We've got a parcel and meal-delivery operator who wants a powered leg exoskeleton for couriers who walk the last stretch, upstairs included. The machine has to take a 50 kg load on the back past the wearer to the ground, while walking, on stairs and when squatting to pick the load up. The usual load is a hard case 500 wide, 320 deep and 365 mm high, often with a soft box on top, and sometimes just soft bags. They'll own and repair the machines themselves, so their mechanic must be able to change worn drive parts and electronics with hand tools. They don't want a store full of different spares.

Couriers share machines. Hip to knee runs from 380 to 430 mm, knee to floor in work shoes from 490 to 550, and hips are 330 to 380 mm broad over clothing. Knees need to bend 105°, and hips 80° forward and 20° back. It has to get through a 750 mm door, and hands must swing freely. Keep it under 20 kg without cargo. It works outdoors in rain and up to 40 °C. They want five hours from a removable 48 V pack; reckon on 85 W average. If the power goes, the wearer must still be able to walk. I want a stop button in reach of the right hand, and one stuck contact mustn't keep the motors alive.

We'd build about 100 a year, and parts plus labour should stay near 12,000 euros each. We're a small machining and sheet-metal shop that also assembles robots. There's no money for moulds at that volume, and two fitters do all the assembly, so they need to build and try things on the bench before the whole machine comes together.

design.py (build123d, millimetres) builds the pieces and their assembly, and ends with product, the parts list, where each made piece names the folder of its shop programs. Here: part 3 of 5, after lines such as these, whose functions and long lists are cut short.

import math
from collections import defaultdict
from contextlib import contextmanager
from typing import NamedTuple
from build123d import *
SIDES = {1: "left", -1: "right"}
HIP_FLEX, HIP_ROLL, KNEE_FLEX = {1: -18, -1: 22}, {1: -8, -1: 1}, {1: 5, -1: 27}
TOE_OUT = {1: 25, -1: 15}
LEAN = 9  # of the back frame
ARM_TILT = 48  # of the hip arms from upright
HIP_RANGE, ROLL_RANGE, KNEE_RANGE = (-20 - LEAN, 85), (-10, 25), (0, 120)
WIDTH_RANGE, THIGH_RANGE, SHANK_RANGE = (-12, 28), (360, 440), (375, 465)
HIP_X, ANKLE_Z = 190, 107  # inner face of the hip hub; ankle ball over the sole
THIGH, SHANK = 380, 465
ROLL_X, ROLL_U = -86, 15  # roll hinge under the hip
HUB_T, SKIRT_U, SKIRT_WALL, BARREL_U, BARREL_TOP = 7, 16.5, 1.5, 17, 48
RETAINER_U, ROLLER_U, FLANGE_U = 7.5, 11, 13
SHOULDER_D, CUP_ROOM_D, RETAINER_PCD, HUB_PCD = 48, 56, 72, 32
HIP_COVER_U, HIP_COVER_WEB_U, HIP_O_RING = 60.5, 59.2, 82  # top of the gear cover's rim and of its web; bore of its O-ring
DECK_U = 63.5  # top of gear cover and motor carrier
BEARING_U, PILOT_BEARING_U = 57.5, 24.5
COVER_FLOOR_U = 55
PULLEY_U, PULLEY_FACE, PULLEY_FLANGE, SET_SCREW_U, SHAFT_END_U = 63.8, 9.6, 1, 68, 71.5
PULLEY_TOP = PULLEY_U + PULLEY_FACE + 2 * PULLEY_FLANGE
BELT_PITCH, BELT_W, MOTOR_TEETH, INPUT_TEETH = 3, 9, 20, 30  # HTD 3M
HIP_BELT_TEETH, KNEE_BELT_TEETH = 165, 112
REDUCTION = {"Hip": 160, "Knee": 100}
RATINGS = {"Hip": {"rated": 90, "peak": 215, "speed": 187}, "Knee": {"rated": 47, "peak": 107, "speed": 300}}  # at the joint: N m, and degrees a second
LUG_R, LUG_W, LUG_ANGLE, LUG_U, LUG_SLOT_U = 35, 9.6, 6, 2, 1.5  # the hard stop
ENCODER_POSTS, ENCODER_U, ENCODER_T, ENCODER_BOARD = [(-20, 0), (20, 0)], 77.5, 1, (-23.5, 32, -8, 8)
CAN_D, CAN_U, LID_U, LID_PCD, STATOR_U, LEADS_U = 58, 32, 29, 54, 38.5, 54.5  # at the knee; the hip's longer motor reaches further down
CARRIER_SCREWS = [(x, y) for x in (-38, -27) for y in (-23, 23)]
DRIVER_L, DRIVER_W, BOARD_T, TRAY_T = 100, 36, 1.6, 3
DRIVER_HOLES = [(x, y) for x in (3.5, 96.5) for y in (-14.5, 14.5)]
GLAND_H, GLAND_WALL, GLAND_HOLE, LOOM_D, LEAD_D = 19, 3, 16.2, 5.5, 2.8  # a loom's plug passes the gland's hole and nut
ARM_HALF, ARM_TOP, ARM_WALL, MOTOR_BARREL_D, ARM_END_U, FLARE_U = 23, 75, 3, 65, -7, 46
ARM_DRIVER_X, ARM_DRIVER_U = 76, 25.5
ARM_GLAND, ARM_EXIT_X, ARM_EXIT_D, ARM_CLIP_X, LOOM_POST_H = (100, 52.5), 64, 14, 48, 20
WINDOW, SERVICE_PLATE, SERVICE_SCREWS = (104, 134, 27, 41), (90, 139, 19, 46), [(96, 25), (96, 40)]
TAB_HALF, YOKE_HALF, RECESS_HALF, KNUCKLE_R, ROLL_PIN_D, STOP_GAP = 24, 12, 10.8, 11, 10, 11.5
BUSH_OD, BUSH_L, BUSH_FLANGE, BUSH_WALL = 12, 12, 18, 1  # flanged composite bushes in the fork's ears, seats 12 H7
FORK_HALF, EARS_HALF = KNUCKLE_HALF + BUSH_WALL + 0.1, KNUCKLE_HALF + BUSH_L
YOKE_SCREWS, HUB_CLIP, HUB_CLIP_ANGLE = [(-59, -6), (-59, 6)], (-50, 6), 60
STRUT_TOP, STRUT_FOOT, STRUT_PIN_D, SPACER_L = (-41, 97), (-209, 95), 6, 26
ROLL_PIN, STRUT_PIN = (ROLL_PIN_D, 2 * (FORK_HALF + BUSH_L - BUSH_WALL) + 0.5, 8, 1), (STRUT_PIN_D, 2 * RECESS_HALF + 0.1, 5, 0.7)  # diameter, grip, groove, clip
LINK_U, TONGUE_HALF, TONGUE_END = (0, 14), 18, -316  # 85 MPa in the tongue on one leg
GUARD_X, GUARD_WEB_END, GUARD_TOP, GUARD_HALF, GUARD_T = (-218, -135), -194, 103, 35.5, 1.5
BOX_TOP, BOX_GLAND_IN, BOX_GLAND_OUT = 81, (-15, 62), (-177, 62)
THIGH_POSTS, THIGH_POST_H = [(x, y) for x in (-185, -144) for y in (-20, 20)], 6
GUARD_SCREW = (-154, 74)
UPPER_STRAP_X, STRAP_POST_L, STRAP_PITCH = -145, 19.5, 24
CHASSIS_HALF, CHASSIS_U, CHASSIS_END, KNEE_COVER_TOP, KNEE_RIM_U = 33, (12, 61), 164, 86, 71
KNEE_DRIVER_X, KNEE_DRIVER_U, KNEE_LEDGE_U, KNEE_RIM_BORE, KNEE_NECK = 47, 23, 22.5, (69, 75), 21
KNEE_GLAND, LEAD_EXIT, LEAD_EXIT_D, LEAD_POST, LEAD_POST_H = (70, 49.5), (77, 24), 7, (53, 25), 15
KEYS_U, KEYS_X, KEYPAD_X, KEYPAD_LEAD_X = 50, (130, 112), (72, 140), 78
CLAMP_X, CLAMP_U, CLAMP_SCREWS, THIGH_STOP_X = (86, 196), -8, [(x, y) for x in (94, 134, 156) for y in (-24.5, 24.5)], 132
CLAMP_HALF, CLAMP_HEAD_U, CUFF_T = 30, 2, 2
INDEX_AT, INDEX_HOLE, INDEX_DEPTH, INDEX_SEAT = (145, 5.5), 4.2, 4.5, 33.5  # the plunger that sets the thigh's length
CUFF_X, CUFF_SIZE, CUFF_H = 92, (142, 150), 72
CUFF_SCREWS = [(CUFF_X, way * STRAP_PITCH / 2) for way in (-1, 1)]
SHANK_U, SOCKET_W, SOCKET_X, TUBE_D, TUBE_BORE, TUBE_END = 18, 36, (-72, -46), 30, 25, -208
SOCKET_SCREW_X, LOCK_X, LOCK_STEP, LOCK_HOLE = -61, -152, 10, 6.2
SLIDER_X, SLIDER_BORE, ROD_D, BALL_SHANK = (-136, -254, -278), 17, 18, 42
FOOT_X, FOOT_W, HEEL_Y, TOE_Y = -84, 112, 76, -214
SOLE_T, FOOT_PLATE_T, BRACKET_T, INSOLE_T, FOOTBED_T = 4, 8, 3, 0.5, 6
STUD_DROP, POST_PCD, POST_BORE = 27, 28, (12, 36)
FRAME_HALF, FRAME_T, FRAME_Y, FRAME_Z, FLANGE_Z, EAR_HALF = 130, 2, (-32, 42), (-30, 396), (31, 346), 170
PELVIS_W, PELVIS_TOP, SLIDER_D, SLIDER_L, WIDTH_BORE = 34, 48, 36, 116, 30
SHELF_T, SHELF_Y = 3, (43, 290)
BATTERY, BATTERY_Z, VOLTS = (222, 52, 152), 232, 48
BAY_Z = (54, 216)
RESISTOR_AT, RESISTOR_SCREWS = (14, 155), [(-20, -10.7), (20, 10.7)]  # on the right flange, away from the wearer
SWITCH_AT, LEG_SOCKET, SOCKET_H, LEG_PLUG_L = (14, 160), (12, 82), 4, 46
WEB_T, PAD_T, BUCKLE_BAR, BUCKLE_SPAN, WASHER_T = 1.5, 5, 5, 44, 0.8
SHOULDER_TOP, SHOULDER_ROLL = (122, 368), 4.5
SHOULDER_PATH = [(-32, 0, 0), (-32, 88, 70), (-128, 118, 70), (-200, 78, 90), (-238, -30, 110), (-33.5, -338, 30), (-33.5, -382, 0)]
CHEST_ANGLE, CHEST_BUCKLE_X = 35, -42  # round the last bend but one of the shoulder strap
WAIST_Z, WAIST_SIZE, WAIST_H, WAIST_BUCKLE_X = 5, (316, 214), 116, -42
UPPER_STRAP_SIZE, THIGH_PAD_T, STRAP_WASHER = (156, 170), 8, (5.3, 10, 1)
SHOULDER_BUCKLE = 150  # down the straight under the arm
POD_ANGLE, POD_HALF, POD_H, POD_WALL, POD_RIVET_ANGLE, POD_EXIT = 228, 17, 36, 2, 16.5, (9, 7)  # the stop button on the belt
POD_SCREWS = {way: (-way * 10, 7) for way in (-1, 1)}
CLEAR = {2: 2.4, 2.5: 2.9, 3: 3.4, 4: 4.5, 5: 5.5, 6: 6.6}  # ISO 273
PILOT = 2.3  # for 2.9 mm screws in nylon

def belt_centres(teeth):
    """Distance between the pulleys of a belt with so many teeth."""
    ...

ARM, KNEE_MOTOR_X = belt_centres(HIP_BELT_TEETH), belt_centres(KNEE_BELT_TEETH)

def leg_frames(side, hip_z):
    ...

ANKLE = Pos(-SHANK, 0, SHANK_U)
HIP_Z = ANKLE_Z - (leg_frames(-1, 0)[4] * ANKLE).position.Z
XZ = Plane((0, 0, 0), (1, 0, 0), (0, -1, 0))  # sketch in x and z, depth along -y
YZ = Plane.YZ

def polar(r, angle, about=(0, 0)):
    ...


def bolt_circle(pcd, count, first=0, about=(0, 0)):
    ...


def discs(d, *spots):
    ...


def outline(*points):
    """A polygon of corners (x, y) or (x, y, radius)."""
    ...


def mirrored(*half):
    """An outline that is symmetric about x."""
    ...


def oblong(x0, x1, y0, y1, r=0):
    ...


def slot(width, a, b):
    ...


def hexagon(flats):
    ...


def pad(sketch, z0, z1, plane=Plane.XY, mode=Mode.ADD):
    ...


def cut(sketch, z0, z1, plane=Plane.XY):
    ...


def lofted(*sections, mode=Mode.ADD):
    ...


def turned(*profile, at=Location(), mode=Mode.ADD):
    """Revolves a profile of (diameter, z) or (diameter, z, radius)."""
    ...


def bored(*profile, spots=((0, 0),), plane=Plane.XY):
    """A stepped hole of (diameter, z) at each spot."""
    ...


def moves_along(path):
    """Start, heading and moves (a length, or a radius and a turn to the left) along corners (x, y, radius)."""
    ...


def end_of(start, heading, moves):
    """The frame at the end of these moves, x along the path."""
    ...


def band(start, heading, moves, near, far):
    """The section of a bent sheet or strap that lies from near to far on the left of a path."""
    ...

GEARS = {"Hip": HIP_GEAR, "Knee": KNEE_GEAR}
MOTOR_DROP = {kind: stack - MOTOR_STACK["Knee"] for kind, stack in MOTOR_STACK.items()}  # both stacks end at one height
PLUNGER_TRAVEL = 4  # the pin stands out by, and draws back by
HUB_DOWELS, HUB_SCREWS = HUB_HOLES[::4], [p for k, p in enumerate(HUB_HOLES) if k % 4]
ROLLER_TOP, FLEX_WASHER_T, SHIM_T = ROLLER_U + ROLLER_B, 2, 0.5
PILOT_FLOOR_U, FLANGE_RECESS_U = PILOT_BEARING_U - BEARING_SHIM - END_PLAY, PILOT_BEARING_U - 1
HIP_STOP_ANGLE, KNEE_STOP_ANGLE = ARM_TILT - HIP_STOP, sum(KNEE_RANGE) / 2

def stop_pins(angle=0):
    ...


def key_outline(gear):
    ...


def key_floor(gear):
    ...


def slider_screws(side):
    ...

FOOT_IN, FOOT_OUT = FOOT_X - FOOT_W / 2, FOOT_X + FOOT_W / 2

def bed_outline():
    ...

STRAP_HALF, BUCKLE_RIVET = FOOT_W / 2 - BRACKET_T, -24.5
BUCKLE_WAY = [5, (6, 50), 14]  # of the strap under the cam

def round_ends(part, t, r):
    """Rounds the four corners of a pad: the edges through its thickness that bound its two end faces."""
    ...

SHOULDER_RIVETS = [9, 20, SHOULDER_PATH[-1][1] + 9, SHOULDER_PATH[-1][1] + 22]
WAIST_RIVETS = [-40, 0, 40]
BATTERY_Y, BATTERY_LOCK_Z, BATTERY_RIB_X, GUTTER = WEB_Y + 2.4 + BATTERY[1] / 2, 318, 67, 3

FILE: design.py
def make_bay_board(size, posts):
    with BuildPart() as board:
        pad(oblong(-size[0] / 2, size[0] / 2, -size[1] / 2, size[1] / 2, 3) - discs(3.2, *posts), 0, BOARD_T)
    return board.part


# ================================================================ harness
def make_back_pad():
    with BuildPart() as cushion:
        pad(oblong(-105, 105, 75, 355, 35) - slot(24, (0, 110), (0, 320)), 0, 10)
    return cushion.part


def make_shoulder_strap():
    """From the frame's top over the shoulder to its buckle."""
    start, heading, moves = moves_along(SHOULDER_PATH)
    with BuildPart() as strap:
        pad(band(start, heading, [*moves[:8], SHOULDER_BUCKLE - BUCKLE_SPAN / 2, (BUCKLE_BAR / 2, -180), 38], 0, WEB_T), -12.5, 12.5)
        cut(discs(4.1, *[(h, 0) for h in SHOULDER_RIVETS[:2]]), FRAME_Y[0] - 3, 0, YZ)
    return strap.part


def shoulder_buckle():
    start, heading, moves = moves_along(SHOULDER_PATH)
    return end_of(start, heading, [*moves[:8], SHOULDER_BUCKLE]) * Pos(0, WEB_T)


def make_pull_strap():
    """From the frame's ear up through the shoulder buckle's ladder lock, which lies at the origin."""
    moves = moves_along(SHOULDER_PATH)[2]
    start, heading, tail = free_end(110)
    with BuildPart() as strap:
        pad(band(start, heading, [*tail, moves[8] - SHOULDER_BUCKLE - BUCKLE_SPAN / 2, (moves[9][0] + WEB_T, moves[9][1]), moves[10]], -WEB_T, 0), -12.5, 12.5)
        cut(discs(4.1, *[(h, 0) for h in SHOULDER_RIVETS[2:]]), FRAME_Y[0] - 3, 0, Plane(shoulder_buckle().inverse() * Location(YZ)))
    return strap.part


def make_shoulder_pad():
    start, heading, moves = moves_along(SHOULDER_PATH)
    with BuildPart() as cushion:
        pad(band((start[0], start[1] + 27), heading, [moves[0] - 27, *moves[1:-3], 84], WEB_T, WEB_T + PAD_T), -32, 32)
        end = cushion.faces().filter_by(GeomType.PLANE).sort_by(Axis.Y)[0]
        chamfer([e for e in end.edges() if abs(e.length - PAD_T) < 0.01], 18, 70, reference=end)
    return cushion.part

BUCKLE_TURN, BUCKLE_LAP, LADDER_GAP = (BUCKLE_BAR / 2 + WEB_T, -180), 14, 2 * WEB_T + 0.2


def free_end(run, bar_x=BUCKLE_SPAN / 2):
    """Start, heading and moves of the end that sets a strap's length: from its tip, under the nose of a ladder lock and round its bar."""
    r, slope = BUCKLE_TURN[0], 60
    ramp = (2 * r - LADDER_GAP - (2 * r - WEB_T) * (1 - math.cos(math.radians(slope)))) / math.sin(math.radians(slope))
    out = [1.6, (r, slope), ramp, (r - WEB_T, -slope), 4, run] if isinstance(run, tuple) else [1.6, (r, slope), ramp, (r - WEB_T, -slope), run]
    tip = end_of((bar_x, -2 * r), 0, out)
    return tuple(tip.position)[:2], tip.orientation.Z + 180, [*[(m[0], -m[1]) if isinstance(m, tuple) else m for m in out[::-1]], BUCKLE_TURN]


def buckled_loop(size, front_r, rear_r, buckle_x=0):
    """Webbing round a rounded oblong whose front lies on y = 0; one end is sewn round a buckle's socket, the other runs through its plug."""
    half, depth = size[0] / 2, size[1]
    a, b = buckle_x + BUCKLE_SPAN / 2, buckle_x - BUCKLE_SPAN / 2
    moves = moves_along([(a, 0, 0), (half, 0, front_r), (half, depth, rear_r), (-half, depth, rear_r), (-half, 0, front_r), (b, 0, 0)])[2]
    start, heading, tail = free_end(75 if moves[0] > 85 else (front_r + LADDER_GAP, 70), a)
    return band(start, heading, [*tail, *moves, BUCKLE_TURN, BUCKLE_LAP], -WEB_T, 0)


WAIST_R, CUFF_R, UPPER_STRAP_R = (88, 105), (46, 56), (52, 64)


def on_belt(angle):
    """A place on the outside of the waist belt's right front bend: z outward, y up."""
    return Location(Plane((*polar(WAIST_R[0] + WEB_T, angle, (WAIST_R[0] - WAIST_SIZE[0] / 2, WAIST_R[0])), 0), (*polar(1, angle + 90), 0), (*polar(1, angle), 0)))


POD_RIVETS = [on_belt(POD_ANGLE + way * POD_RIVET_ANGLE) for way in (-1, 1)]


def pod_outline(inset=0):
    half = POD_HALF - inset
    return oblong(-half, half, -half, half, 4 - inset)


def make_stop_saddle():
    """Riveted to the belt. The wired pod is screwed on its two lugs"""
    r, reach = WAIST_R[0] + WEB_T, 2 * POD_HALF
    with BuildPart() as saddle:
        pad(discs(2 * (r + POD_WALL), (0, -r)), -POD_HALF, POD_HALF, XZ)
        pad(oblong(-reach, reach, -POD_HALF, POD_HALF, 6), -reach, POD_H, mode=Mode.INTERSECT)
        pad(pod_outline(), -POD_WALL, POD_WALL + 0.5)
        cut(pod_outline(POD_WALL), -reach, POD_H)
        for way, spot in POD_SCREWS.items():
            lug = oblong(-way * 6, -way * POD_HALF, -way * 6, -way * POD_HALF)
            pad(lug & pod_outline(), -POD_WALL, POD_WALL + 0.5)
            pad(lug & pod_outline(POD_WALL + 0.1), POD_WALL, spot[1] + 4)
            cut(discs(PILOT, spot), 0, way * POD_HALF, XZ)
        cut(discs(2 * r, (0, -r)), -reach, reach, XZ)
        for at in POD_RIVETS:
            cut(discs(4.1), -1, 2 * POD_WALL, Plane(on_belt(POD_ANGLE).inverse() * at))
    return saddle.part


def make_stop_pod():
    """Holds the stop button under the wearer's right hand. It is wired on the bench through its open base"""
    with BuildPart() as pod:
        pad(pod_outline(), POD_WALL + 0.5, POD_H)
        fillet(pod.edges().group_by(Axis.Z)[-1], POD_WALL)
        cut(pod_outline(POD_WALL), 0, POD_H - POD_WALL)
        cut(discs(16.2), 0, POD_H)
        cut(discs(6, POD_EXIT), -POD_HALF, 0, YZ)
        for way, spot in POD_SCREWS.items():
            cut(discs(3.2, spot), 0, way * POD_HALF, XZ)
    return pod.part


def make_waist_belt():
    with BuildPart() as belt:
        pad(buckled_loop(WAIST_SIZE, *WAIST_R, WAIST_BUCKLE_X), -19, 19)
        cut(discs(4.1, *[(x, 0) for x in WAIST_RIVETS]), -WAIST_SIZE[1] - 5, -WAIST_SIZE[1] + 5, XZ)
        for at in POD_RIVETS:
            cut(discs(4.1), -2 * WEB_T, WEB_T, Plane(at))
    return belt.part


def make_waist_pad():
    half, depth = WAIST_SIZE[0] / 2, WAIST_SIZE[1]
    wrap, tip, side = 50, 38, depth - sum(WAIST_R)
    start = polar(-tip, 90 - wrap, polar(70, -wrap, (half - 70, WAIST_R[0])))
    curl = (70, wrap)
    with BuildPart() as cushion:
        pad(band(start, 90 - wrap, [tip, curl, side, (WAIST_R[1], 90), 2 * (half - WAIST_R[1]), (WAIST_R[1], 90), side, curl, tip], 0, PAD_T), -WAIST_H / 2, WAIST_H / 2)
        round_ends(cushion, PAD_T, tip - 2)
        cut(discs(12, *[(x, 0) for x in WAIST_RIVETS]), -depth - 5, -depth + 15, XZ)
    return cushion.part


def make_chest_strap(side):
    """From a buckle's bar, at the origin, to the shoulder strap."""
    length = SHOULDER_TOP[0] + 15 - side * CHEST_BUCKLE_X - BUCKLE_SPAN / 2
    start, heading, tail = free_end(110, 0) if side > 0 else ((BUCKLE_LAP, -2 * BUCKLE_TURN[0]), 180, [BUCKLE_LAP, BUCKLE_TURN])
    with BuildPart() as strap:
        pad(band(start, heading, [*tail, length], -WEB_T, 0), -10, 10)
    return strap.part


def make_ring_keeper():
    """Webbing sewn over the straight side of a D-ring."""
    with BuildPart() as keeper:
        pad(band((-14, 0), 0, [8, (3, 60), 2, (2, -120), 2, (3, 60), 8], 0, WEB_T), -10, 10)
    return keeper.part


def cuff_band(near, far, gap):
    """The cuff is open on its inner side (-x)."""
    half, depth = CUFF_SIZE[0] / 2, CUFF_SIZE[1]
    middle = (CUFF_R[0] + depth - CUFF_R[1]) / 2
    return band(*moves_along([(-half, middle - gap, 0), (-half, 0, CUFF_R[0]), (half, 0, CUFF_R[0]), (half, depth, CUFF_R[1]), (-half, depth, CUFF_R[1]), (-half, middle + gap, 0)]), near, far)


def make_cuff_shell():
    """Springs open to take the thigh; two screws hold it and its strap on the cuff post."""
    half, middle = CUFF_SIZE[0] / 2, CUFF_SIZE[1] / 2
    spots = [(middle + y, 0) for x, y in CUFF_SCREWS]
    with BuildPart() as shell:
        pad(cuff_band(0, CUFF_T, 6), -CUFF_H / 2 + 3, CUFF_H / 2 - 3)
        round_ends(shell, CUFF_T, 15)
        for z in (-1, 1):
            cut(slot(8, (-20, z * 24), (20, z * 24)), -20, 5, XZ)
        cut(discs(CLEAR[5], *spots), half - 5, half + 1, YZ)
    return shell.part


def make_cuff_pad():
    with BuildPart() as cushion:
        pad(cuff_band(CUFF_T, CUFF_T + PAD_T, 3), -CUFF_H / 2, CUFF_H / 2)
        round_ends(cushion, PAD_T, 18)
        cut(discs(12, *[(CUFF_SIZE[1] / 2 + y, 0) for x, y in CUFF_SCREWS]), 0, CUFF_SIZE[0], YZ)
    return cushion.part


def make_leg_strap(size, radii, width):
    with BuildPart() as strap:
        pad(buckled_loop(size, *radii), -width / 2, width / 2)
        cut(discs(CLEAR[5], *[((size[1] + way * STRAP_PITCH) / 2, 0) for way in (-1, 1)]), 0, size[0], YZ)
    return strap.part


def make_thigh_pad():
    """Inside the thigh strap; the heads of its screws lie 4 mm deep in it"""
    (width, depth), (front, rear), wrap = UPPER_STRAP_SIZE, UPPER_STRAP_R, 25
    with BuildPart() as cushion:
        pad(band(polar(front, -wrap, (width / 2 - front, front)), 90 - wrap, [(front, wrap), depth - front - rear, (rear, wrap)], 0, THIGH_PAD_T), -15, 15)
        cut(discs(12, *[((depth + way * STRAP_PITCH) / 2, 0) for way in (-1, 1)]), 0, width, YZ)
    return cushion.part


def make_strap_post():
    """Stands cuff and thigh strap off their link."""
    half = STRAP_PITCH / 2
    with BuildPart() as post:
        pad(oblong(-12.5, 12.5, -half - 7, half + 7, 6) - discs(CLEAR[5], (0, -half), (0, half)), 0, STRAP_POST_L)
        cut(oblong(-9.5, 9.5, 5.5 - half, half - 5.5, 2), 0, STRAP_POST_L)
    return post.part


# ================================================================ other bought parts
def belt_point(s, h, centres):
    """The point s along the belt from the top of the input pulley, h outside the pitch line."""
    r1, r2 = (n * BELT_PITCH / (2 * math.pi) for n in (INPUT_TEETH, MOTOR_TEETH))
    a = math.asin((r1 - r2) / centres)
    run, wrap = centres * math.cos(a), r2 * (math.pi - 2 * a)
    if s < run:
        return (r1 + h) * math.sin(a) + s * math.cos(a), (r1 + h) * math.cos(a) - s * math.sin(a)
    if s < run + wrap:
        return polar(r2 + h, 90 - math.degrees(a + (s - run) / r2), (centres, 0))
    if s < 2 * run + wrap:
        s -= run + wrap
        return centres + (r2 + h) * math.sin(a) - s * math.cos(a), -(r2 + h) * math.cos(a) - s * math.sin(a)
    return polar(r1 + h, math.degrees(a - (s - 2 * run - wrap) / r1) - 90)


def make_belt(teeth):
    centres, land, back = belt_centres(teeth), 0.38, 0.8
    tooth = [(-0.95, 0), (-0.5, 1.1), (0.5, 1.1), (0.95, 0)]  # straight flanks
    inside = [belt_point((k + 0.5) * BELT_PITCH + u, -land - depth, centres) for k in range(teeth) for u, depth in tooth]
    r1, r2 = (n * BELT_PITCH / (2 * math.pi) + back for n in (INPUT_TEETH, MOTOR_TEETH))
    a = 90 - math.degrees(math.asin((r1 - r2) / centres))
    loop = discs(2 * r1) + mirrored(polar(r1, a), polar(r2, a, (centres, 0))) + discs(2 * r2, (centres, 0))
    with BuildPart() as belt:
        extrude(Face(loop.face().outer_wire(), [Wire.make_polygon(inside)]), amount=BELT_W, dir=(0, 0, 1))
    return belt.part


def pulley_turn(belt_teeth, at_motor):
    """The angle at which a pulley's grooves take the belt's teeth."""
    centres = belt_centres(belt_teeth)
    spots = [belt_point((k + 0.5) * BELT_PITCH, 0, centres) for k in range(belt_teeth)]
    x, y = max(spots) if at_motor else min(spots)
    step = 360 / (MOTOR_TEETH if at_motor else INPUT_TEETH)
    return (math.degrees(math.atan2(y, x - centres * at_motor)) + step / 2) % step - step / 2


def make_pulley(teeth):
    d = teeth * BELT_PITCH / math.pi - 0.76
    with BuildPart() as pulley:
        pad(discs(d), PULLEY_U, PULLEY_TOP)
        with BuildSketch(Plane.XY.offset(PULLEY_U)):
            with PolarLocations(d / 2, teeth):
                Rectangle(2.56, 2)
        extrude(amount=PULLEY_TOP - PULLEY_U, mode=Mode.SUBTRACT)
        for z in (PULLEY_U, PULLEY_TOP - PULLEY_FLANGE):
            pad(discs(round(d + 4)), z, z + PULLEY_FLANGE)
        pad(discs(10.4), BEARING_U + 5, PULLEY_U)
        cut(discs(8), BEARING_U, PULLEY_TOP)
        cut(discs(3, (0, SET_SCREW_U)), 0, d, YZ)
    return pulley.part


def make_ring(bore, outside, height):
    with BuildPart() as ring:
        pad(discs(outside) - discs(bore) if bore else discs(outside), 0, height)
    return ring.part


def make_bearing_ring(seat, track):
    """One ring of a ball bearing 5 wide; the balls are drawn as a ridge in the outer one"""
    edge = seat + math.copysign(0.4, track - seat)
    with BuildPart() as ring:
        turned((seat, 0.2), (edge, 0), (track, 0), (track, 1.5), (track - 1, 2.5), (track, 3.5), (track, 5), (edge, 5), (seat, 4.8))
    return ring.part


def make_lip_seal():
    with BuildPart() as seal:
        turned((CUP_ROOM_D, 0), (CUP_ROOM_D, 3), (CUP_ROOM_D - 2, 3), (CUP_ROOM_D - 2, 1), (SHOULDER_D + 3, 1), (SHOULDER_D + 1, 2.6), (SHOULDER_D, 2.6), (SHOULDER_D, 2), (SHOULDER_D + 2, 0))
    return seal.part


def make_o_ring(bore):
    with BuildPart() as ring:
        Torus(bore / 2 + 0.75, 0.75)
    return ring.part


def make_key(gear):
    with BuildPart() as key:
        pad(key_outline(gear), key_floor(gear), key_floor(gear) + gear.key, YZ)
    return key.part


HEADS = {"Cap screw": {2: (3.8, 2), 2.5: (4.5, 2.5), 3: (5.5, 3), 4: (7, 4), 5: (8.5, 5), 6: (10, 6)},
         "Button screw": {2.5: (4.7, 1.4), 3: (5.7, 1.65), 4: (7.6, 2.2), 5: (9.5, 2.75), 6: (10.5, 3.3)},
         "Countersunk screw": {3: (6.72, 1.86)}, "Tapping screw": {2.9: (5.5, 2.4)}}
STANDARDS = {"Cap screw": "ISO4762", "Button screw": "ISO7380", "Countersunk screw": "ISO10642", "Set screw": "ISO4026", "Tapping screw": "TAPPING", "Dowel": "ISO2338"}


def make_screw(kind, d, length):
    head, high = HEADS.get(kind, {}).get(d, (d, 0))
    shank = [(0, -length), (0.76 * d, -length), (d, 0.12 * d - length)]
    top = {"Cap screw": [(d, 0), (head, 0), (head, 0.9 * high), (0.92 * head, high)], "Set screw": [(d, 0)], "Countersunk screw": [(d, -high), (head, 0)]}
    top = top.get(kind, [(d, 0), (head, 0), (head, 0.3 * high), (0.8 * head, 0.75 * high), (0.55 * head, high)])
    with BuildPart() as screw:
        turned(*shank, *top, (0, top[-1][1]))
        cut(hexagon((0.8 if kind == "Cap screw" else 0.55) * d), top[-1][1] - 0.4 * d, top[-1][1])
    return screw.part


def make_dowel(d, length):
    with BuildPart() as dowel:
        turned((0, 0), (0.8 * d, 0), (d, 0.1 * d), (d, length - 0.1 * d), (0.8 * d, length), (0, length))
    return dowel.part


def make_e_clip(groove, outside, t):
    with BuildPart() as clip:
        pad(discs(outside) - discs(groove) - mirrored((0, 0.4 * groove), (outside / 2, 0.45 * groove)), 0, t)
    return clip.part


def make_rivet(grip):
    with BuildPart() as rivet:
        turned((0, 2.4), (4, 1.9), (7, 0), (4, 0), (4, -grip), (7, -grip), (4, -grip - 1.9), (0, -grip - 2.4))
    return rivet.part


def make_nut(d, flats, height):
    with BuildPart() as nut:
        pad(hexagon(flats) - discs(d), 0, height)
    return nut.part


def make_standoff(d, height, stud):
    with BuildPart() as post:
        pad(hexagon(2 * d - 0.5), 0, height)
        pad(discs(d), -stud, 0)
        cut(discs(d), max(height - 7, 1), height)
    return post.part


def make_bush():
    end = BUSH_WALL - BUSH_L
    with BuildPart() as bush:
        turned((ROLL_PIN_D, end), (BUSH_OD - 0.4, end), (BUSH_OD, end + 0.6), (BUSH_OD, 0), (BUSH_FLANGE, 0), (BUSH_FLANGE, BUSH_WALL), (ROLL_PIN_D, BUSH_WALL))
    return bush.part


def make_gland():
    with BuildPart() as gland:
        turned((12, -6), (16, -6), (16, 0), (15, 0), (15, 8), (16.8, 8), (16.8, 16), (12, GLAND_H), (LOOM_D, GLAND_H), (LOOM_D, 10), (12, 8))
        pad(hexagon(18) - discs(14), 0, 4.6)
        pad(hexagon(17) - discs(14), 8, 14)
    return gland.part


def make_leg_socket():
    """M12 x 1, L-coded; z is 0 on the panel's face."""
    with BuildPart() as socket:
        turned((0, -12), (13, -12), (13, -8), (16, -8), (16, 0), (0, 0))
        pad(hexagon(18), 0, SOCKET_H)
        cut(discs(12), SOCKET_H - 9, SOCKET_H)
    return socket.part


def make_leg_plug():
    with BuildPart() as plug:
        turned((0, -8), (11, -8), (12, -7.5), (12, 0), (17, 0), (18, 1), (18, 12), (15, 13), (16, 32), (9, LEG_PLUG_L), (0, LEG_PLUG_L))
    return plug.part


def make_grommet(bore, hole, wall):
    with BuildPart() as grommet:
        turned((bore + 1.6, -1), (hole + 2, -1), (hole + 2, 0), (hole, 0), (hole, wall), (hole + 1, wall), (hole + 0.6, wall + 1), (bore + 1.6, wall + 1), (bore, wall), (bore, 0))
    return grommet.part


def make_cable_bush(hole, length):
    with BuildPart() as bush:
        turned((hole - 0.2, 0.6), (hole + 1, 0.6), (hole + 1, 0), (hole, 0), (hole, 0.3 - length), (hole - 0.3, -length), (hole - 0.8, -length), (hole - 0.8, 0))
    return bush.part


CLIP_REACH = 8


def make_clip(d):
    """A P-clip: the screw at the origin, the cable along x."""
    with BuildPart() as clip:
        pad(discs(d + 2, (CLIP_REACH, d / 2 + 1)) + oblong(-4, CLIP_REACH, 0, 2) - discs(d, (CLIP_REACH, d / 2 + 1)), -3.5, 3.5, YZ)
        cut(discs(3.2), 0, 2)
    return clip.part


def strut_eye():
    pad(discs(13) - discs(STRUT_PIN_D + 0.1), -7.6, 7.6, XZ)


def make_strut_body():
    """Its eye is at the origin, and it hangs along -z."""
    with BuildPart() as body:
        strut_eye()
        turned((0, -5), (8, -5), (8, -12), (13, -12), (15, -14), (15, -108), (14, -109), (6.06, -109), (6.06, -16), (0, -16))
    return body.part


def make_strut_rod():
    with BuildPart() as rod:
        strut_eye()
        turned((0, 5), (8, 5), (8, 13), (6, 13), (6, 109), (0, 109))
    return rod.part


def make_ball_socket():
    """An in-line ball joint about its ball's centre, without its boot"""
    with BuildPart() as socket:
        turned((0, -3.5), (25, -3.5), (30, 1), (30, 16), (20, 28), (17, 28), (17, BALL_SHANK), (10, BALL_SHANK), (10, BALL_SHANK + 16), (0, BALL_SHANK + 16))
        pad(hexagon(19), 28, BALL_SHANK)
        Sphere(10.04, mode=Mode.SUBTRACT)
    return socket.part


def make_ball_stud():
    with BuildPart() as stud:
        Sphere(10)
        turned((0, 0), (9, 0), (9, -15), (13, 5 - STUD_DROP), (10, -STUD_DROP), (10, -STUD_DROP - 16), (0, -STUD_DROP - 16))
        pad(hexagon(17), -STUD_DROP, 5 - STUD_DROP)
    return stud.part


def make_lock_pin():
    with BuildPart() as pin:
        turned((0, 6), (6, 6), (6, 4.5), (12, 4.5), (13, 3.5), (13, 2), (9, 0), (6, 0), (6, -TUBE_D - 4), (5, -TUBE_D - 5), (0, -TUBE_D - 5))  # without the sprung ball at its tip
    return pin.part


def make_keypad():
    with BuildPart() as keypad:
        pad(oblong(*KEYPAD_X, -10, 10, 4), 0, 0.6)
    return keypad.part


def make_key_dome():
    with BuildPart() as dome:
        turned((0, 0), (16, 0), (15, 1.4), (10, 2.4), (0, 2.8))
    return dome.part


def make_insole():
    with BuildPart() as insole:
        pad(bed_outline() + oblong(FOOT_OUT - 8, -12, -29, -21), 0, INSOLE_T)
    return insole.part


def make_battery():
    with BuildPart() as pack:
        pad(oblong(-BATTERY[0] / 2, BATTERY[0] / 2, -BATTERY[1] / 2, BATTERY[1] / 2, 5), 0, BATTERY[2])
        chamfer(pack.edges().group_by(Axis.Z)[0] + pack.edges().group_by(Axis.Z)[-1], 1.5)
        pad(oblong(-45, 45, BATTERY[2] - 10, BATTERY[2] + 16, 8) - oblong(-38, 38, BATTERY[2] - 5, BATTERY[2] + 10, 3), -6, 6, XZ)  # handle
        cut(oblong(-7.1, 7.1, -3.3, 3.3), 0, 8)  # XT60 socket
        cut(oblong(BATTERY_RIB_X - 2.2, BATTERY_RIB_X + 2.2, BATTERY[1] / 2 - 2.5, BATTERY[1]), 0, BATTERY[2])
        cut(discs(5, (0, BATTERY_LOCK_Z - BATTERY_Z)), BATTERY[0] / 2 - 10, BATTERY[0] / 2, YZ)
    return pack.part


def make_dock_plug():
    with BuildPart() as plug:
        pad(oblong(-8, 8, -4.2, 4.2), BAY_Z[1] - 3 - BATTERY_Z, 0)
        pad(oblong(-7, 7, -3.2, 3.2), 0, 7.5)
        chamfer(plug.edges().group_by(Axis.Z)[-1], 1)  # more than the pack's play in the dock
    return plug.part


def make_thumb_screw(length):
    with BuildPart() as screw:
        turned((0, -length), (4, -length), (5, 0.5 - length), (5, 0), (10, 0), (10, 7.5), (20, 7.5), (20, 11.5), (0, 11.5))
    return screw.part


STOP_BUTTON, POWER_SWITCH = (30, 20, 20), (14, 5, 28)


def make_panel_switch(head, rise, depth):
    """A 16 mm panel switch; z is 0 on the panel's face."""
    with BuildPart() as switch:
        turned((0, -depth), (15, -depth), (15, -10), (16, -10), (16, 0), (20, 0), (20, rise / 5), (13, rise / 5), (13, rise / 2), (head, rise / 2), (head, 0.8 * rise), (0.7 * head, rise), (0, rise))
    return switch.part


def make_resistor():
    with BuildPart() as resistor:
        pad(oblong(-25, 25, -14.5, 14.5) - discs(3.2, *RESISTOR_SCREWS), 0, 2.5)
        pad(outline((-7, 0), (7, 0), (7, 15.5, 3), (-7, 15.5, 3)), -25, 25, YZ)
        pad(discs(2, (0, 8)), -32, 32, YZ)
    return resistor.part


def make_buckle(width, plug):
    """Half of a side-release buckle: the strap runs along x, its back lies on y = 0. The plug ends in the nose of a ladder lock."""
    way, thick, half = (1 if plug else -1), 2 * BUCKLE_TURN[0], width / 2 + 3.5
    with BuildPart() as buckle:
        pad(oblong(6 + way * 0.1, way * (BUCKLE_SPAN / 2 + (14 if plug else 3)), -half, half, 2.5), 0, thick, XZ)
        cut(oblong(way * (BUCKLE_SPAN / 2 - 6), way * BUCKLE_SPAN, -width / 2 - 0.5, width / 2 + 0.5), 0, thick, XZ)
        pad(discs(BUCKLE_BAR, (way * BUCKLE_SPAN / 2, -thick / 2)), 1 - half, half - 1)
        if plug:
            pad(oblong(BUCKLE_SPAN / 2 + 8.5, BUCKLE_SPAN / 2 + 12.5, -thick, -LADDER_GAP), 1 - half, half - 1)
        for z in (-1, 1):
            if plug:  # prongs, each with a shoulder behind the socket's mouth
                pad(outline((7, z * (half - 5)), (7, z * (half - 2.7)), (-0.1, z * (half - 2.7)), (-0.1, z * half), (-7, z * (half - 1)), (-12, z * (half - 5))), 1.6, thick - 1.6, XZ)
            else:
                cut(oblong(-13, 0, 0, z * (half + 1)) + oblong(-13, 7, 0, z * (half - 2.5)), 1.4, thick - 1.4, XZ)
                cut(discs(12, (-6.5, z * (half + 2.5))), 0, thick, XZ)
    return buckle.part


def make_buckle_lock():
    """The slide on the waist buckle's upper edge that keeps it from opening by chance."""
    with BuildPart() as lock:
        pad(oblong(9, 27, -7, -1, 1.5), 22.5, 28)
        chamfer(lock.edges().group_by(Axis.Z)[-1], 1)
    return lock.part


def make_d_ring():
    """Its straight side lies along z at the origin."""
    with BuildPart() as ring:
        pad(outline((-1.2, -15, 3), (24, -15, 14), (24, 15, 14), (-1.2, 15, 3)) - outline((1.2, -11.5, 1), (20.5, -11.5, 11), (20.5, 11.5, 11), (1.2, 11.5, 1)), -3, 0, XZ)
    return ring.part


def make_cam_buckle():
    with BuildPart() as buckle:
        pad(outline((0, -30), (7, -30, 2), (13, -5, 3), (9, 2, 2), (0, 0)), -15, 15)
        bored((4.1, 0), (4.1, BRACKET_T), (9, BRACKET_T), (9, 13), spots=[(BUCKLE_RIVET, 0)], plane=YZ)
        cut(band((0, 0), -90, BUCKLE_WAY, -WEB_T, 0), -13, 13)  # cam and frame as one piece, shut on the strap
    return buckle.part


# ================================================================ cargo
CASE, CARGO_BOX, CARGO_BOX_X, CARGO_BOX_Y = (500, 320, 365), (500, 310, 320), 64, -15
CASE_Y, CASE_Z = FRAME_Y[1], PELVIS_TOP + 2 * SHELF_T


def make_hard_case():
    w, d, h = CASE[0] / 2, CASE[1], CASE[2]
    with BuildPart() as case:
        pad(oblong(-w, w, 0, h, 28), -d, 0, XZ)
        fillet(case.edges().group_by(Axis.Y)[0] + case.edges().group_by(Axis.Y)[-1], 22)
        for way in (-1, 1):
            for z in (40, 62, h - 62, h - 40):  # ribs
                pad(outline((way * (w - 2), 25), (way * (w + 11), 50), (way * (w + 11), d - 40), (way * (w - 2), d - 25)), z - 4, z + 4)
            pad(oblong(way * (w - 2), way * (w + 11), d - 90, d - 68), 30, h - 30)  # the lid's rim
            pad(oblong(70, 135, 100, h - 100, 16) - oblong(92, 140, 122, h - 122, 8), way * (w - 2), way * (w + 11), YZ)  # handle
    return case.part


def make_delivery_box():
    w, d, h = CARGO_BOX[0] / 2, CARGO_BOX[1], CARGO_BOX[2]
    with BuildPart() as box:
        pad(oblong(-w, w, 0, d, 22), 0, h - 40)
        fillet(box.edges().group_by(Axis.Z)[0], 15)
        lofted((h - 48, oblong(-w - 32, w + 32, -14, d + 14, 20)), (h, oblong(-w - 2, w + 2, -6, d + 6, 22)), (h + 52, oblong(25 - w, w - 25, d - 110, d - 20, 30)))  # lid and flaps
    return box.part


def make_lashing_strap():
    """A ratchet strap round the hard case, through the slots of the back frame."""
    w, d = CASE[0] / 2 + 11, CASE[1]
    with BuildPart() as strap:
        pad(oblong(-w - WEB_T, w + WEB_T, -8.5 - WEB_T, d + WEB_T, 31.5) - oblong(-w, w, -8.5, d, 30), -19, 19)
        pad(oblong(-w - 30, -w - 1, d - 95, d - 35, 6), -24, 24)  # ratchet
        low, high = -w - 14, CARGO_BOX_X - CARGO_BOX[0] / 2
        lofted((20, oblong(low - 2, low, d - 92, d - 38)), (175, oblong(low + 8, low + 10, d - 190, d - 60)), (385, oblong(high - 2, high, 110, 215)), (405, oblong(high - 2, high, 130, 200)))  # free end
    return strap.part


# ================================================================ assembly
# Bearings, bushes, seals and clinch standoffs are pressed in with the interference of their data sheets, and drawn at nominal size
PLACES, BODIES, JOINS, ORDER = defaultdict(list), defaultdict(list, trunk=[]), [], []
JOINTS, STOPS, LOOPS, COUPLES, DRIVES, BENDS = [], [], [], [], [], []
BENCH = [ORDER]  # the steps of the sub-assemblies under way
FLIP, ON_XZ, ON_YZ = Rot(180, 0, 0), Location(XZ), Location(YZ)
UP, DOWN = (0, 0, 1), (0, 0, -1)


def point(frame, *at):
    return [round(v, 3) for v in (frame * Pos(*at)).position]


def heading(frame, *way):
    return [round(v, 6) for v in ((frame * Pos(*way)).position - frame.position).normalized()]


def way_out(frame, *moves):
    """Straight moves of (length, direction in the frame)."""
    return [[round(mm * v, 3) for v in heading(frame, *way)] for mm, way in moves]


def on(frame, spots, z, way=1):
    """Places on a face that looks up or down the frame's z."""
    return [frame * Pos(x, y, z) * (Location() if way > 0 else FLIP) for x, y in spots]


def place(body, name, at):
    PLACES[name].append(at)
    BODIES[body].append(f"{name}-{len(PLACES[name])}")
    return BODIES[body][-1]


def step(names, frame, way=UP, travel=100, **how):
    BENCH[-1].append({"put": names, **(how or ({"from": heading(frame, *way), "travel": travel} if BENCH[-1] else {}))})
    return names


def put(body, name, *places, way=UP, travel=100, join=None, **how):
    """One step of the order: the copies come from way, in their own frame."""
    names = step([place(body, name, at) for at in places], places[0], way, travel, **how)
    JOINS.extend([copy, *join] for copy in names if join)
    return names[0]


@contextmanager
def group(name):
    BENCH.append([])
    yield ["@" + name]
    ORDER.append({"group": name, "steps": BENCH.pop()})


def ball_bearing(size, at, shaft, housing, way):
    return step([place(shaft, f"Bearing {size} inner ring", at), place(housing, f"Bearing {size} outer ring", at)], at, way)


def gland(body, at):
    """It comes on the finished loom, and is screwed in once that is laid; its nut slips over the plug."""
    copy = put(body, "Cable gland", at, travel=25)
    put(body, "Gland nut", at * Pos(0, 0, -GLAND_WALL) * FLIP, travel=8)
    return copy


def cable_clip(body, name, at):
    """Gives the clip as a hold of the harness."""
    clip = put(body, name, at, travel=20)
    put(body, "Button screw M3x8", at * Pos(0, 0, 2), travel=20)
    return {"by": clip, "at": point(at, 0, CLIP_REACH, (LOOM_D if name == "Loom clip" else LEAD_D) / 2 + 1), "along": heading(at, 1, 0, 0)}


def joint(name, kind, on_body, moves, frame, axis, travel=None, drawn=0, stops=None, **more):
    ends = {"range": [round(v - drawn, 2) for v in travel]} if travel else {}
    JOINTS.append({"name": name, "type": kind, "on": on_body, "moves": moves, "at": point(frame, 0, 0, 0), "axis": heading(frame, *axis), **ends, **more})
    STOPS.extend({"joint": name, "at": at, "between": stops} for at in ends.get("range", []) if stops)


def own(kind, piece):
    """The name of a piece of which the hip has a larger one than the knee."""
    return f"Hip {piece.lower()}" if kind == "Hip" else piece


def build_motor(name, kind, fixed, seat, shaft_at):
    spins, drop = f"{name} rotor", MOTOR_DROP[kind]
    with group(f"{name} rotor") as rotor_set:
        shaft = put(spins, own(kind, "Motor shaft"), shaft_at)
        rotor = put(spins, own(kind, "Motor rotor"), shaft_at * Pos(0, 0, STATOR_U - drop), way=DOWN, join=(shaft, "glue"))
        for u, way in ((BEARING_U, UP), (LID_U + 2 - drop, DOWN)):
            JOINS.append([ball_bearing(688, seat * Pos(0, 0, u), spins, fixed, way)[0], shaft, "press"])
        put(spins, "Encoder magnet", shaft_at * Pos(0, 0, PULLEY_TOP - 2.5), join=(shaft, "glue"))
    with group(f"{name} motor") as motor:
        carrier = put(fixed, own(kind, "Motor carrier"), seat)
        put(fixed, "Motor cable bush", *on(seat * ON_YZ, [(0, LEADS_U)], -CAN_D / 2, -1), join=(carrier, "glue"))
        stator, windings = step([place(fixed, own(kind, part), seat * Pos(0, 0, STATOR_U - drop)) for part in ("Motor stator", "Motor windings")], seat, DOWN)
        JOINS.append([stator, carrier, "glue"])
        step(rotor_set, seat, DOWN)
        put(fixed, "Wave washer", seat * Pos(0, 0, LID_U + 1.1 - drop), way=DOWN)
        put(fixed, "Motor lid", seat * Pos(0, 0, -drop), way=DOWN)
        put(fixed, "Cap screw M2x8", *on(seat, bolt_circle(LID_PCD, 4, 45), LID_U - drop, -1))
    return motor, stator, windings, rotor


def build_drive(name, fixed, moving, housing, frame, output, hub_name, stop_angle, belt_teeth, driver_at, gland_at, axis):
    """Fills a hip arm or a knee chassis, from the output bearing up to the motor."""
    kind, spins, seat = hub_name.split()[0], f"{name} input", frame * Pos(belt_centres(belt_teeth), 0, 0)
    gear, hip = GEARS[kind], kind == "Hip"
    shaft_at, ring_at = frame * Rot(0, 0, pulley_turn(belt_teeth, False)), frame * Rot(0, 0, stop_angle)
    with group(f"{name} output") as output_set:
        flange = put(moving, own(kind, "Output flange"), output)
        if hip:
            put(moving, "Roller shim", output * Pos(0, 0, ROLLER_TOP), way=DOWN)
        step([place(moving, "Roller bearing inner ring", frame * Pos(0, 0, ROLLER_U)), place(fixed, "Roller bearing outer ring", frame * Pos(0, 0, ROLLER_U))], frame, DOWN)
        if not hip:
            put(moving, "Dowel 4x16", *on(output, HUB_DOWELS, FLANGE_U - 7), way=DOWN, join=(flange, "glue"))
    with group(f"{name} retainer") as retainer_set:
        retainer = put(fixed, "Bearing retainer", ring_at)
        put(fixed, "Lip seal", frame * Pos(0, 0, RETAINER_U + 0.3), way=DOWN, join=(retainer, "press"))
    with group(f"{name} input") as input_set:
        shaft = put(spins, own(kind, "Input shaft"), shaft_at)
        put(spins, own(kind, "Parallel key"), shaft_at, way=(1, 0, 0))
        generator_at = shaft_at * (Pos(0, 0, gear.spline_top) * FLIP if gear.hub_in_cup else Pos(0, 0, gear.spline_u)) * Rot(0, 0, -90)
        generator = put(spins, f"{kind} wave generator", generator_at, way=DOWN if gear.hub_in_cup else UP)
        for face in (ON_XZ, ON_YZ):
            length = gear.set_screw + 1
            put(spins, f"Set screw M{gear.set_screw}x{length}", generator_at * face * Pos(0, gear.width + gear.hub_out / 2, gear.shaft / 2 + length), join=(generator, "glue"))
        if hip:
            put(spins, "Generator shim", frame * Pos(0, 0, gear.spline_top))
        put(spins, "Shim", frame * Pos(0, 0, BEARING_U - SHIM_T))
        for size, u, housed, way in ((688, BEARING_U, fixed, UP), (686, PILOT_BEARING_U, moving, DOWN)):
            JOINS.append([ball_bearing(size, frame * Pos(0, 0, u), spins, housed, way)[0], shaft, "press"])
    rotor_at = seat * Rot(0, 0, 180 + pulley_turn(belt_teeth, True))  # both shafts' flats face the room between the belt's runs
    motor, stator, windings, rotor = build_motor(name, kind, fixed, seat, rotor_at)

    step(output_set, frame, DOWN)
    put(fixed, "Stop pin", *on(ring_at, stop_pins(), LUG_U), way=DOWN, join=(housing, "glue"))
    step(retainer_set, frame, DOWN)
    put(fixed, "Countersunk screw M3x10", *on(ring_at, bolt_circle(RETAINER_PCD, 8, 22.5), RETAINER_U + 0.04, -1))
    hub = put(moving, hub_name, output, way=DOWN)
    if not hip:
        put(moving, "Cap screw M4x16", *on(output, HUB_SCREWS, 4.5, -1))
    put(moving, "Bearing shim", output * Pos(0, 0, PILOT_FLOOR_U))
    flexspline = put(moving, f"{kind} flexspline", output * Pos(0, 0, gear.spline_u))
    put(moving, own(kind, "Flexspline washer"), output * Pos(0, 0, gear.boss_top))
    put(moving, "Cap screw M6x30" if hip else "Cap screw M5x14", *on(output, gear.boss_screws, gear.boss_top + FLEX_WASHER_T))
    put(fixed, f"{kind} circular spline", frame * Pos(0, 0, gear.spline_u))
    step(input_set, frame)
    if hip:
        with group(f"{name} gear cover") as cover_set:
            put(fixed, "Hip gear cover", frame)
            put(fixed, "Hip O-ring", frame * Pos(0, 0, gear.spline_top + 1.25), way=DOWN)
        step(cover_set, frame)
        put(fixed, "Cap screw M4x20", *on(frame, gear.screws, HIP_COVER_U))
    else:
        put(fixed, "O-ring", frame * Pos(0, 0, BARREL_TOP + 0.6))
        put(fixed, "Knee gear cover", frame)
        put(fixed, "Cap screw M3x16", *on(frame, gear.screws, COVER_FLOOR_U))
    rod = put(moving, "Encoder rod", output, join=(flange, "glue"))
    put(moving, "Encoder magnet", output * Pos(0, 0, PULLEY_TOP - 2.5), join=(rod, "glue"))
    put(fixed, "Driver tray", frame * driver_at)
    if hip:
        put(fixed, "Thermal pad", frame * driver_at)
    driver = put(fixed, "Driver board", frame * driver_at)
    put(fixed, "Button screw M2.5x10", *on(frame * driver_at, DRIVER_HOLES, BOARD_T))
    step(motor, frame)
    screw = put(fixed, "Cap screw M3x12", *on(seat, CARRIER_SCREWS, DECK_U))

    joint(spins, "hinge", fixed, spins, frame * Pos(0, 0, BEARING_U), axis)
    joint(f"{name} rotor", "hinge", fixed, f"{name} rotor", seat * Pos(0, 0, BEARING_U), axis)
    COUPLES.append({"follows": spins, "drive": name, "ratio": -REDUCTION[kind], "between": [generator, flexspline], "unit": True})
    DRIVES.append({"joint": name, "by": [stator, rotor], **RATINGS[kind], "brake": False})
    WIRED[name] = {"driver": driver, "windings": windings, "amps": PHASE_AMPS[kind], "frame": frame, "seat": seat, "gland": gland_at, "body": fixed, "shafts": {"rotor": rotor_at, "input": shaft_at}, "filled": screw}
    return hub

def close_drive(name):
    """Belt and encoders come last, so that the driver's plugs lie open until then. With the carrier slid in, the belt goes on together with both pulleys;
    their set screws are done up, and the carrier is drawn out and its screws tightened."""
    wired = WIRED[name]
    fixed, frame, shafts, wired["encoders"] = wired["body"], wired["frame"], wired["shafts"], []
    gland(fixed, wired["gland"])
    with group(f"{name} belt") as belt_set:
        pulleys = step([place(f"{name} {shaft}", f"{kind} pulley", at) for kind, (shaft, at) in zip(("Motor", "Input"), shafts.items())], frame)
        belt = put(fixed, f"{name.split()[1].capitalize()} belt", frame * Pos(0, 0, (PULLEY_U + PULLEY_TOP - BELT_W) / 2), in_place="wound")  # round the loose pulleys
    step(belt_set, frame)
    for pulley, (shaft, at) in zip(pulleys, shafts.items()):
        put(f"{name} {shaft}", "Set screw M3x4", at * ON_YZ * Pos(0, SET_SCREW_U, 7.5), travel=14, join=(pulley, "glue"))
    for at in (wired["seat"] * Rot(0, 0, 180), frame):
        put(fixed, "Encoder post", *on(at, ENCODER_POSTS, DECK_U))
        wired["encoders"].append(put(fixed, "Encoder board", at * Pos(0, 0, ENCODER_U + ENCODER_T) * FLIP, way=DOWN))
        put(fixed, "Button screw M2.5x6", *on(at, ENCODER_POSTS, ENCODER_U + ENCODER_T))
    COUPLES.append({"follows": f"{name} rotor", "drive": f"{name} input", "between": pulleys, "belt": belt})


WIRED = defaultdict(dict)  # what the harnesses join and pass


def build_hip(side):
    hand, (arm_at, hub_at, *_) = SIDES[side], leg_frames(side, HIP_Z)
    fixed, moving, wired, face = f"{hand} arm", f"{hand} hub", WIRED[hand], arm_at * ON_XZ
    arm = put(fixed, f"Hip arm {hand}", arm_at)
    slider = put(fixed, "Width slider", arm_at * Pos(ARM, 0, ARM_END_U) * Rot(0, 0, side * (ARM_TILT + LEAN + 90)), way=DOWN)
    put(fixed, "Cap screw M5x14", *on(arm_at, slider_screws(side), ARM_END_U - 6, -1), travel=140)
    with group(f"{hand} service plate") as glazed:
        plate = put(fixed, "Service plate", face * Pos(0, 0, -side * (ARM_HALF + 0.75) - 0.75))
        put(fixed, "Status window", face * Pos(0, 0, -side * (ARM_HALF - ARM_WALL / 2) - ARM_WALL / 2), way=(0, 0, side), join=(plate, "glue"))
    step(glazed, face, (0, 0, -side))
    JOINS.append([plate, arm, "glue"])  # flange sealant
    put(fixed, "Button screw M2.5x4", *on(face, SERVICE_SCREWS, -side * (ARM_HALF + 1.5), -side))
    hub = build_drive(f"{hand} hip", fixed, moving, arm, arm_at, hub_at, "Hip hub", side * HIP_STOP_ANGLE, HIP_BELT_TEETH,
                      Pos(ARM_DRIVER_X, 0, ARM_DRIVER_U), *on(face, [ARM_GLAND], side * ARM_HALF, side), (0, 0, -side))
    post = arm_at * Pos(ARM_CLIP_X, side * CLIP_REACH, BARREL_U) * FLIP * Rot(0, 0, 90 - 90 * side)
    put(fixed, "Loom post", post)
    wired["arm clip"] = cable_clip(fixed, "Loom clip", post * Pos(0, 0, LOOM_POST_H))
    wired["hub clip"] = cable_clip(moving, "Loom clip", *on(hub_at * ON_XZ * Pos(*HUB_CLIP) * Rot(0, 0, 90 + 90 * side - HUB_CLIP_ANGLE), [(0, 0)], side * TAB_HALF, side))
    joint(f"{hand} hip", "hinge", fixed, moving, hub_at * Pos(0, 0, ROLLER_U), (0, 0, -side), HIP_RANGE, HIP_FLEX[side])
    return slider, hub


def build_thigh(side, hub):
    hand, (_, hub_at, at, *_) = SIDES[side], leg_frames(side, HIP_Z)
    body, floor, wired = f"{hand} thigh", LINK_U[1] + GUARD_T, WIRED[hand]
    with group(body) as thigh:
        link = put(body, "Thigh link", at)
        for way in (-1, 1):  # from inside the fork, with a draw bolt
            seat, = on(at * ON_XZ, [(ROLL_X, ROLL_U)], way * FORK_HALF, -way)
            put(body, "Roll bush", seat, join=(link, "press"), path=way_out(seat, (BUSH_L, UP), (40, (1, 0, 0))))
        BENDS.append([put(body, "Roll buffer", at, way=DOWN, join=(link, "glue")), hub])
        for end in ("Front", "Rear"):
            put(body, f"{end} thigh guard {hand}", at)
        put(body, "Board post", *on(at, THIGH_POSTS, floor))
        wired["thigh board"] = put(body, "Thigh board", at * Pos(0, 0, floor + THIGH_POST_H))
        put(body, "Button screw M3x5", *on(at, THIGH_POSTS, floor + THIGH_POST_H + BOARD_T))
        put(body, f"Thigh box {hand}", at)
        for way in (-1, 1):
            put(body, "Tapping screw 2.9x9.5", *on(at * ON_XZ, [GUARD_SCREW], way * GUARD_HALF, way))
        wired["box inlet"] = at * ON_YZ * Pos(side * BOX_GLAND_IN[0], BOX_GLAND_IN[1], GUARD_X[1])
        wired["box outlet"], = on(at * ON_XZ, [BOX_GLAND_OUT], side * (GUARD_HALF - GUARD_T), side)
    step(thigh, hub_at, path=way_out(hub_at, (10, UP), (100, (-1, 0, 0))))
    pin_at = at * ON_XZ * on(Location(), [(ROLL_X, ROLL_U)], -side * (FORK_HALF + BUSH_L - BUSH_WALL), -side)[0]
    put(f"{hand} hub", "Roll pin", pin_at)  # it stays with the knuckle, which grips it harder than the bushes do
    put(f"{hand} hub", "Roll pin clip", pin_at * Pos(0, 0, -ROLL_PIN[1] - ROLL_PIN[3]), way=(-1, 0, 0), travel=14)
    joint(f"{hand} roll", "hinge", f"{hand} hub", body, hub_at * Pos(ROLL_X, 0, ROLL_U), (0, 1, 0), ROLL_RANGE, HIP_ROLL[side], [link, hub], holds_by="load")  # the wearer's leg moves it
    return link


def build_strut(side):
    """The gas spring pulls the leg outward with 8 N m, and eases the standing leg onto its buffer."""
    hand, (_, hub_at, at, *_) = SIDES[side], leg_frames(side, HIP_Z)
    body = f"{hand} thigh"
    put(f"{hand} hub", "Yoke", hub_at)
    put(f"{hand} hub", "Cap screw M4x16", *on(hub_at, YOKE_SCREWS, 8.5, -1), travel=30)
    top, foot = hub_at * Pos(STRUT_TOP[0], 0, STRUT_TOP[1]), at * Pos(STRUT_FOOT[0], 0, STRUT_FOOT[1])
    reach = (top.inverse() * foot).position
    tube_at = top * Rot(0, math.degrees(math.atan2(-reach.X, -reach.Z)), 0)
    with group(f"{hand} strut") as strut:
        step([place(f"{hand} strut tube", "Strut tube", tube_at), place(f"{hand} strut rod", "Strut rod", tube_at * Pos(0, 0, -reach.length))], tube_at)
        put(body, "Strut axle", foot * ON_XZ)
        for way in (-1, 1):
            put(body, "Strut spacer", *on(foot * ON_XZ, [(0, 0)], way * (GUARD_HALF - GUARD_T - SPACER_L), way))
    step(strut, tube_at, (-1, 0, 0))
    for way in (-1, 1):
        put(body, "Button screw M3x8", *on(foot * ON_XZ, [(0, 0)], way * GUARD_HALF, way))
    pin_at = on(top * ON_XZ, [(0, 0)], -side * RECESS_HALF, -side)[0]
    put(f"{hand} hub", "Strut pin", pin_at)
    put(f"{hand} hub", "Strut pin clip", pin_at * Pos(0, 0, -STRUT_PIN[1] - STRUT_PIN[3]) * Rot(0, 0, 180), way=(-1, 0, 0), travel=20)
    joint(f"{hand} strut eye", "hinge", f"{hand} hub", f"{hand} strut tube", top, (0, 1, 0))
    joint(f"{hand} strut", "slide", f"{hand} strut tube", f"{hand} strut rod", tube_at * Pos(0, 0, -100), DOWN)
    LOOPS.append({"between": [f"{hand} strut rod", body], "at": point(foot, 0, 0, 0), "axis": heading(foot, 0, 1, 0)})


def build_knee(side, link):
    hand, (*_, at, shank_at) = SIDES[side], leg_frames(side, HIP_Z)
    body, shank, wired, face = f"{hand} knee unit", f"{hand} shank", WIRED[hand], at * ON_XZ
    with group(body) as unit:
        chassis = put(body, f"Knee chassis {hand}", at)
        wired["lead bush"] = put(body, "Long cable bush", *on(at, [(LEAD_EXIT[0], side * LEAD_EXIT[1])], CHASSIS_U[0], -1), join=(chassis, "glue"))
        put(body, "Short cable bush", *on(face, [(KEYPAD_LEAD_X, KEYS_U)], -side * (CHASSIS_HALF - GLAND_WALL), side), travel=20, join=(chassis, "glue"))
        wired["keypad"] = put(body, "Keypad", *on(face, [(0, KEYS_U)], -side * CHASSIS_HALF, -side), join=(chassis, "glue"))
        for name, x in zip(("More key", "Less key"), KEYS_X):
            put(body, name, *on(face, [(x, KEYS_U)], -side * (CHASSIS_HALF + 0.6), -side), join=(wired["keypad"], "glue"))
        hub = build_drive(f"{hand} knee", body, shank, chassis, at, shank_at, "Knee hub", side * KNEE_STOP_ANGLE, KNEE_BELT_TEETH,
                          Pos(KNEE_DRIVER_X, 0, KNEE_DRIVER_U), *on(face, [KNEE_GLAND], side * CHASSIS_HALF, side), (0, 0, side))
        put(body, "Knee gasket", at, join=(chassis, "glue"))
        post = at * Pos(LEAD_POST[0], side * LEAD_POST[1], CHASSIS_U[0]) * FLIP * Rot(0, 0, 90 - 90 * side)
        put(body, "Lead post", post)
        wired["knee clip"] = cable_clip(body, "Lead clip", post * Pos(0, 0, LEAD_POST_H))
        wired["tube"] = put(shank, "Shank tube", shank_at * TUBE * Rot(0, 0, 90 + 90 * side), way=DOWN, join=(hub, "glue"))
        for way in (-1, 1):  # they peg the bonded tube
            put(shank, "Set screw M3x5", *on(shank_at * ON_XZ, [(SOCKET_SCREW_X, SHANK_U)], way * SOCKET_W / 2, way), join=(hub, "glue"))
    with group(f"{hand} thigh clamp") as clamp_set:
        clamp = put(body, "Thigh clamp", at)
        stop = put(body, "Dowel 6x12", at * Pos(THIGH_STOP_X, 0, CLAMP_U), join=(clamp, "glue"))
    step(unit, at, (-1, 0, 0), 140)
    step(clamp_set, at, DOWN)
    put(body, "Cap screw M4x16", *on(at, CLAMP_SCREWS, CLAMP_HEAD_U, -1))
    index_at, = on(face, [INDEX_AT], side * INDEX_SEAT, side)
    sleeve, index = step([place(body, "Index plunger body", index_at), place(f"{hand} thigh lock", "Index plunger pin", index_at)], index_at)
    joint(f"{hand} thigh lock", "slide", body, f"{hand} thigh lock", index_at * Pos(0, 0, -8), UP, (0, PLUNGER_TRAVEL), holds_by=[index, sleeve])
    joint(f"{hand} thigh length", "slide", f"{hand} thigh", body, at * Pos(THIGH_STOP_X, 0, LINK_U[1]), (-1, 0, 0), THIGH_RANGE, THIGH, [stop, link],
          after={f"{hand} thigh lock": PLUNGER_TRAVEL}, holds_by=[index, link])  # the plunger finds the step; the clamp, 3 kN a screw, then holds 4 kN by friction
    joint(f"{hand} knee", "hinge", body, shank, at * Pos(0, 0, ROLLER_U), (0, 0, side), KNEE_RANGE, KNEE_FLEX[side])


TUBE = Location(Plane((0, 0, SHANK_U), (0, 0, 1), (1, 0, 0)))


def foot_frame(side):
    ankle, toe = (leg_frames(side, HIP_Z)[4] * ANKLE).position, 2 - TOE_Y
    pitch = math.asin(ankle.Z / math.hypot(toe, ANKLE_Z)) - math.atan2(ANKLE_Z, toe)
    return Pos(ankle) * Rot(0, 0, side * TOE_OUT[side]) * Rot(math.degrees(pitch), 0, 0) * Pos(0, 0, -ANKLE_Z)


def riveted(body, name, places):
    put(body, "Washer M4", *[at * Pos(0, 0, -WASHER_T) for at in places], travel=12)
    put(body, name, *places, travel=12)


def cam_buckle(body, name, arch, at):
    strap = put(body, name, arch)
    put(body, "Cam buckle", at, way=(1, 0, 0))
    riveted(body, "Foot rivet", on(at * ON_YZ, [(BUCKLE_RIVET, 0)], -WEB_T - WASHER_T, -1))
    return strap
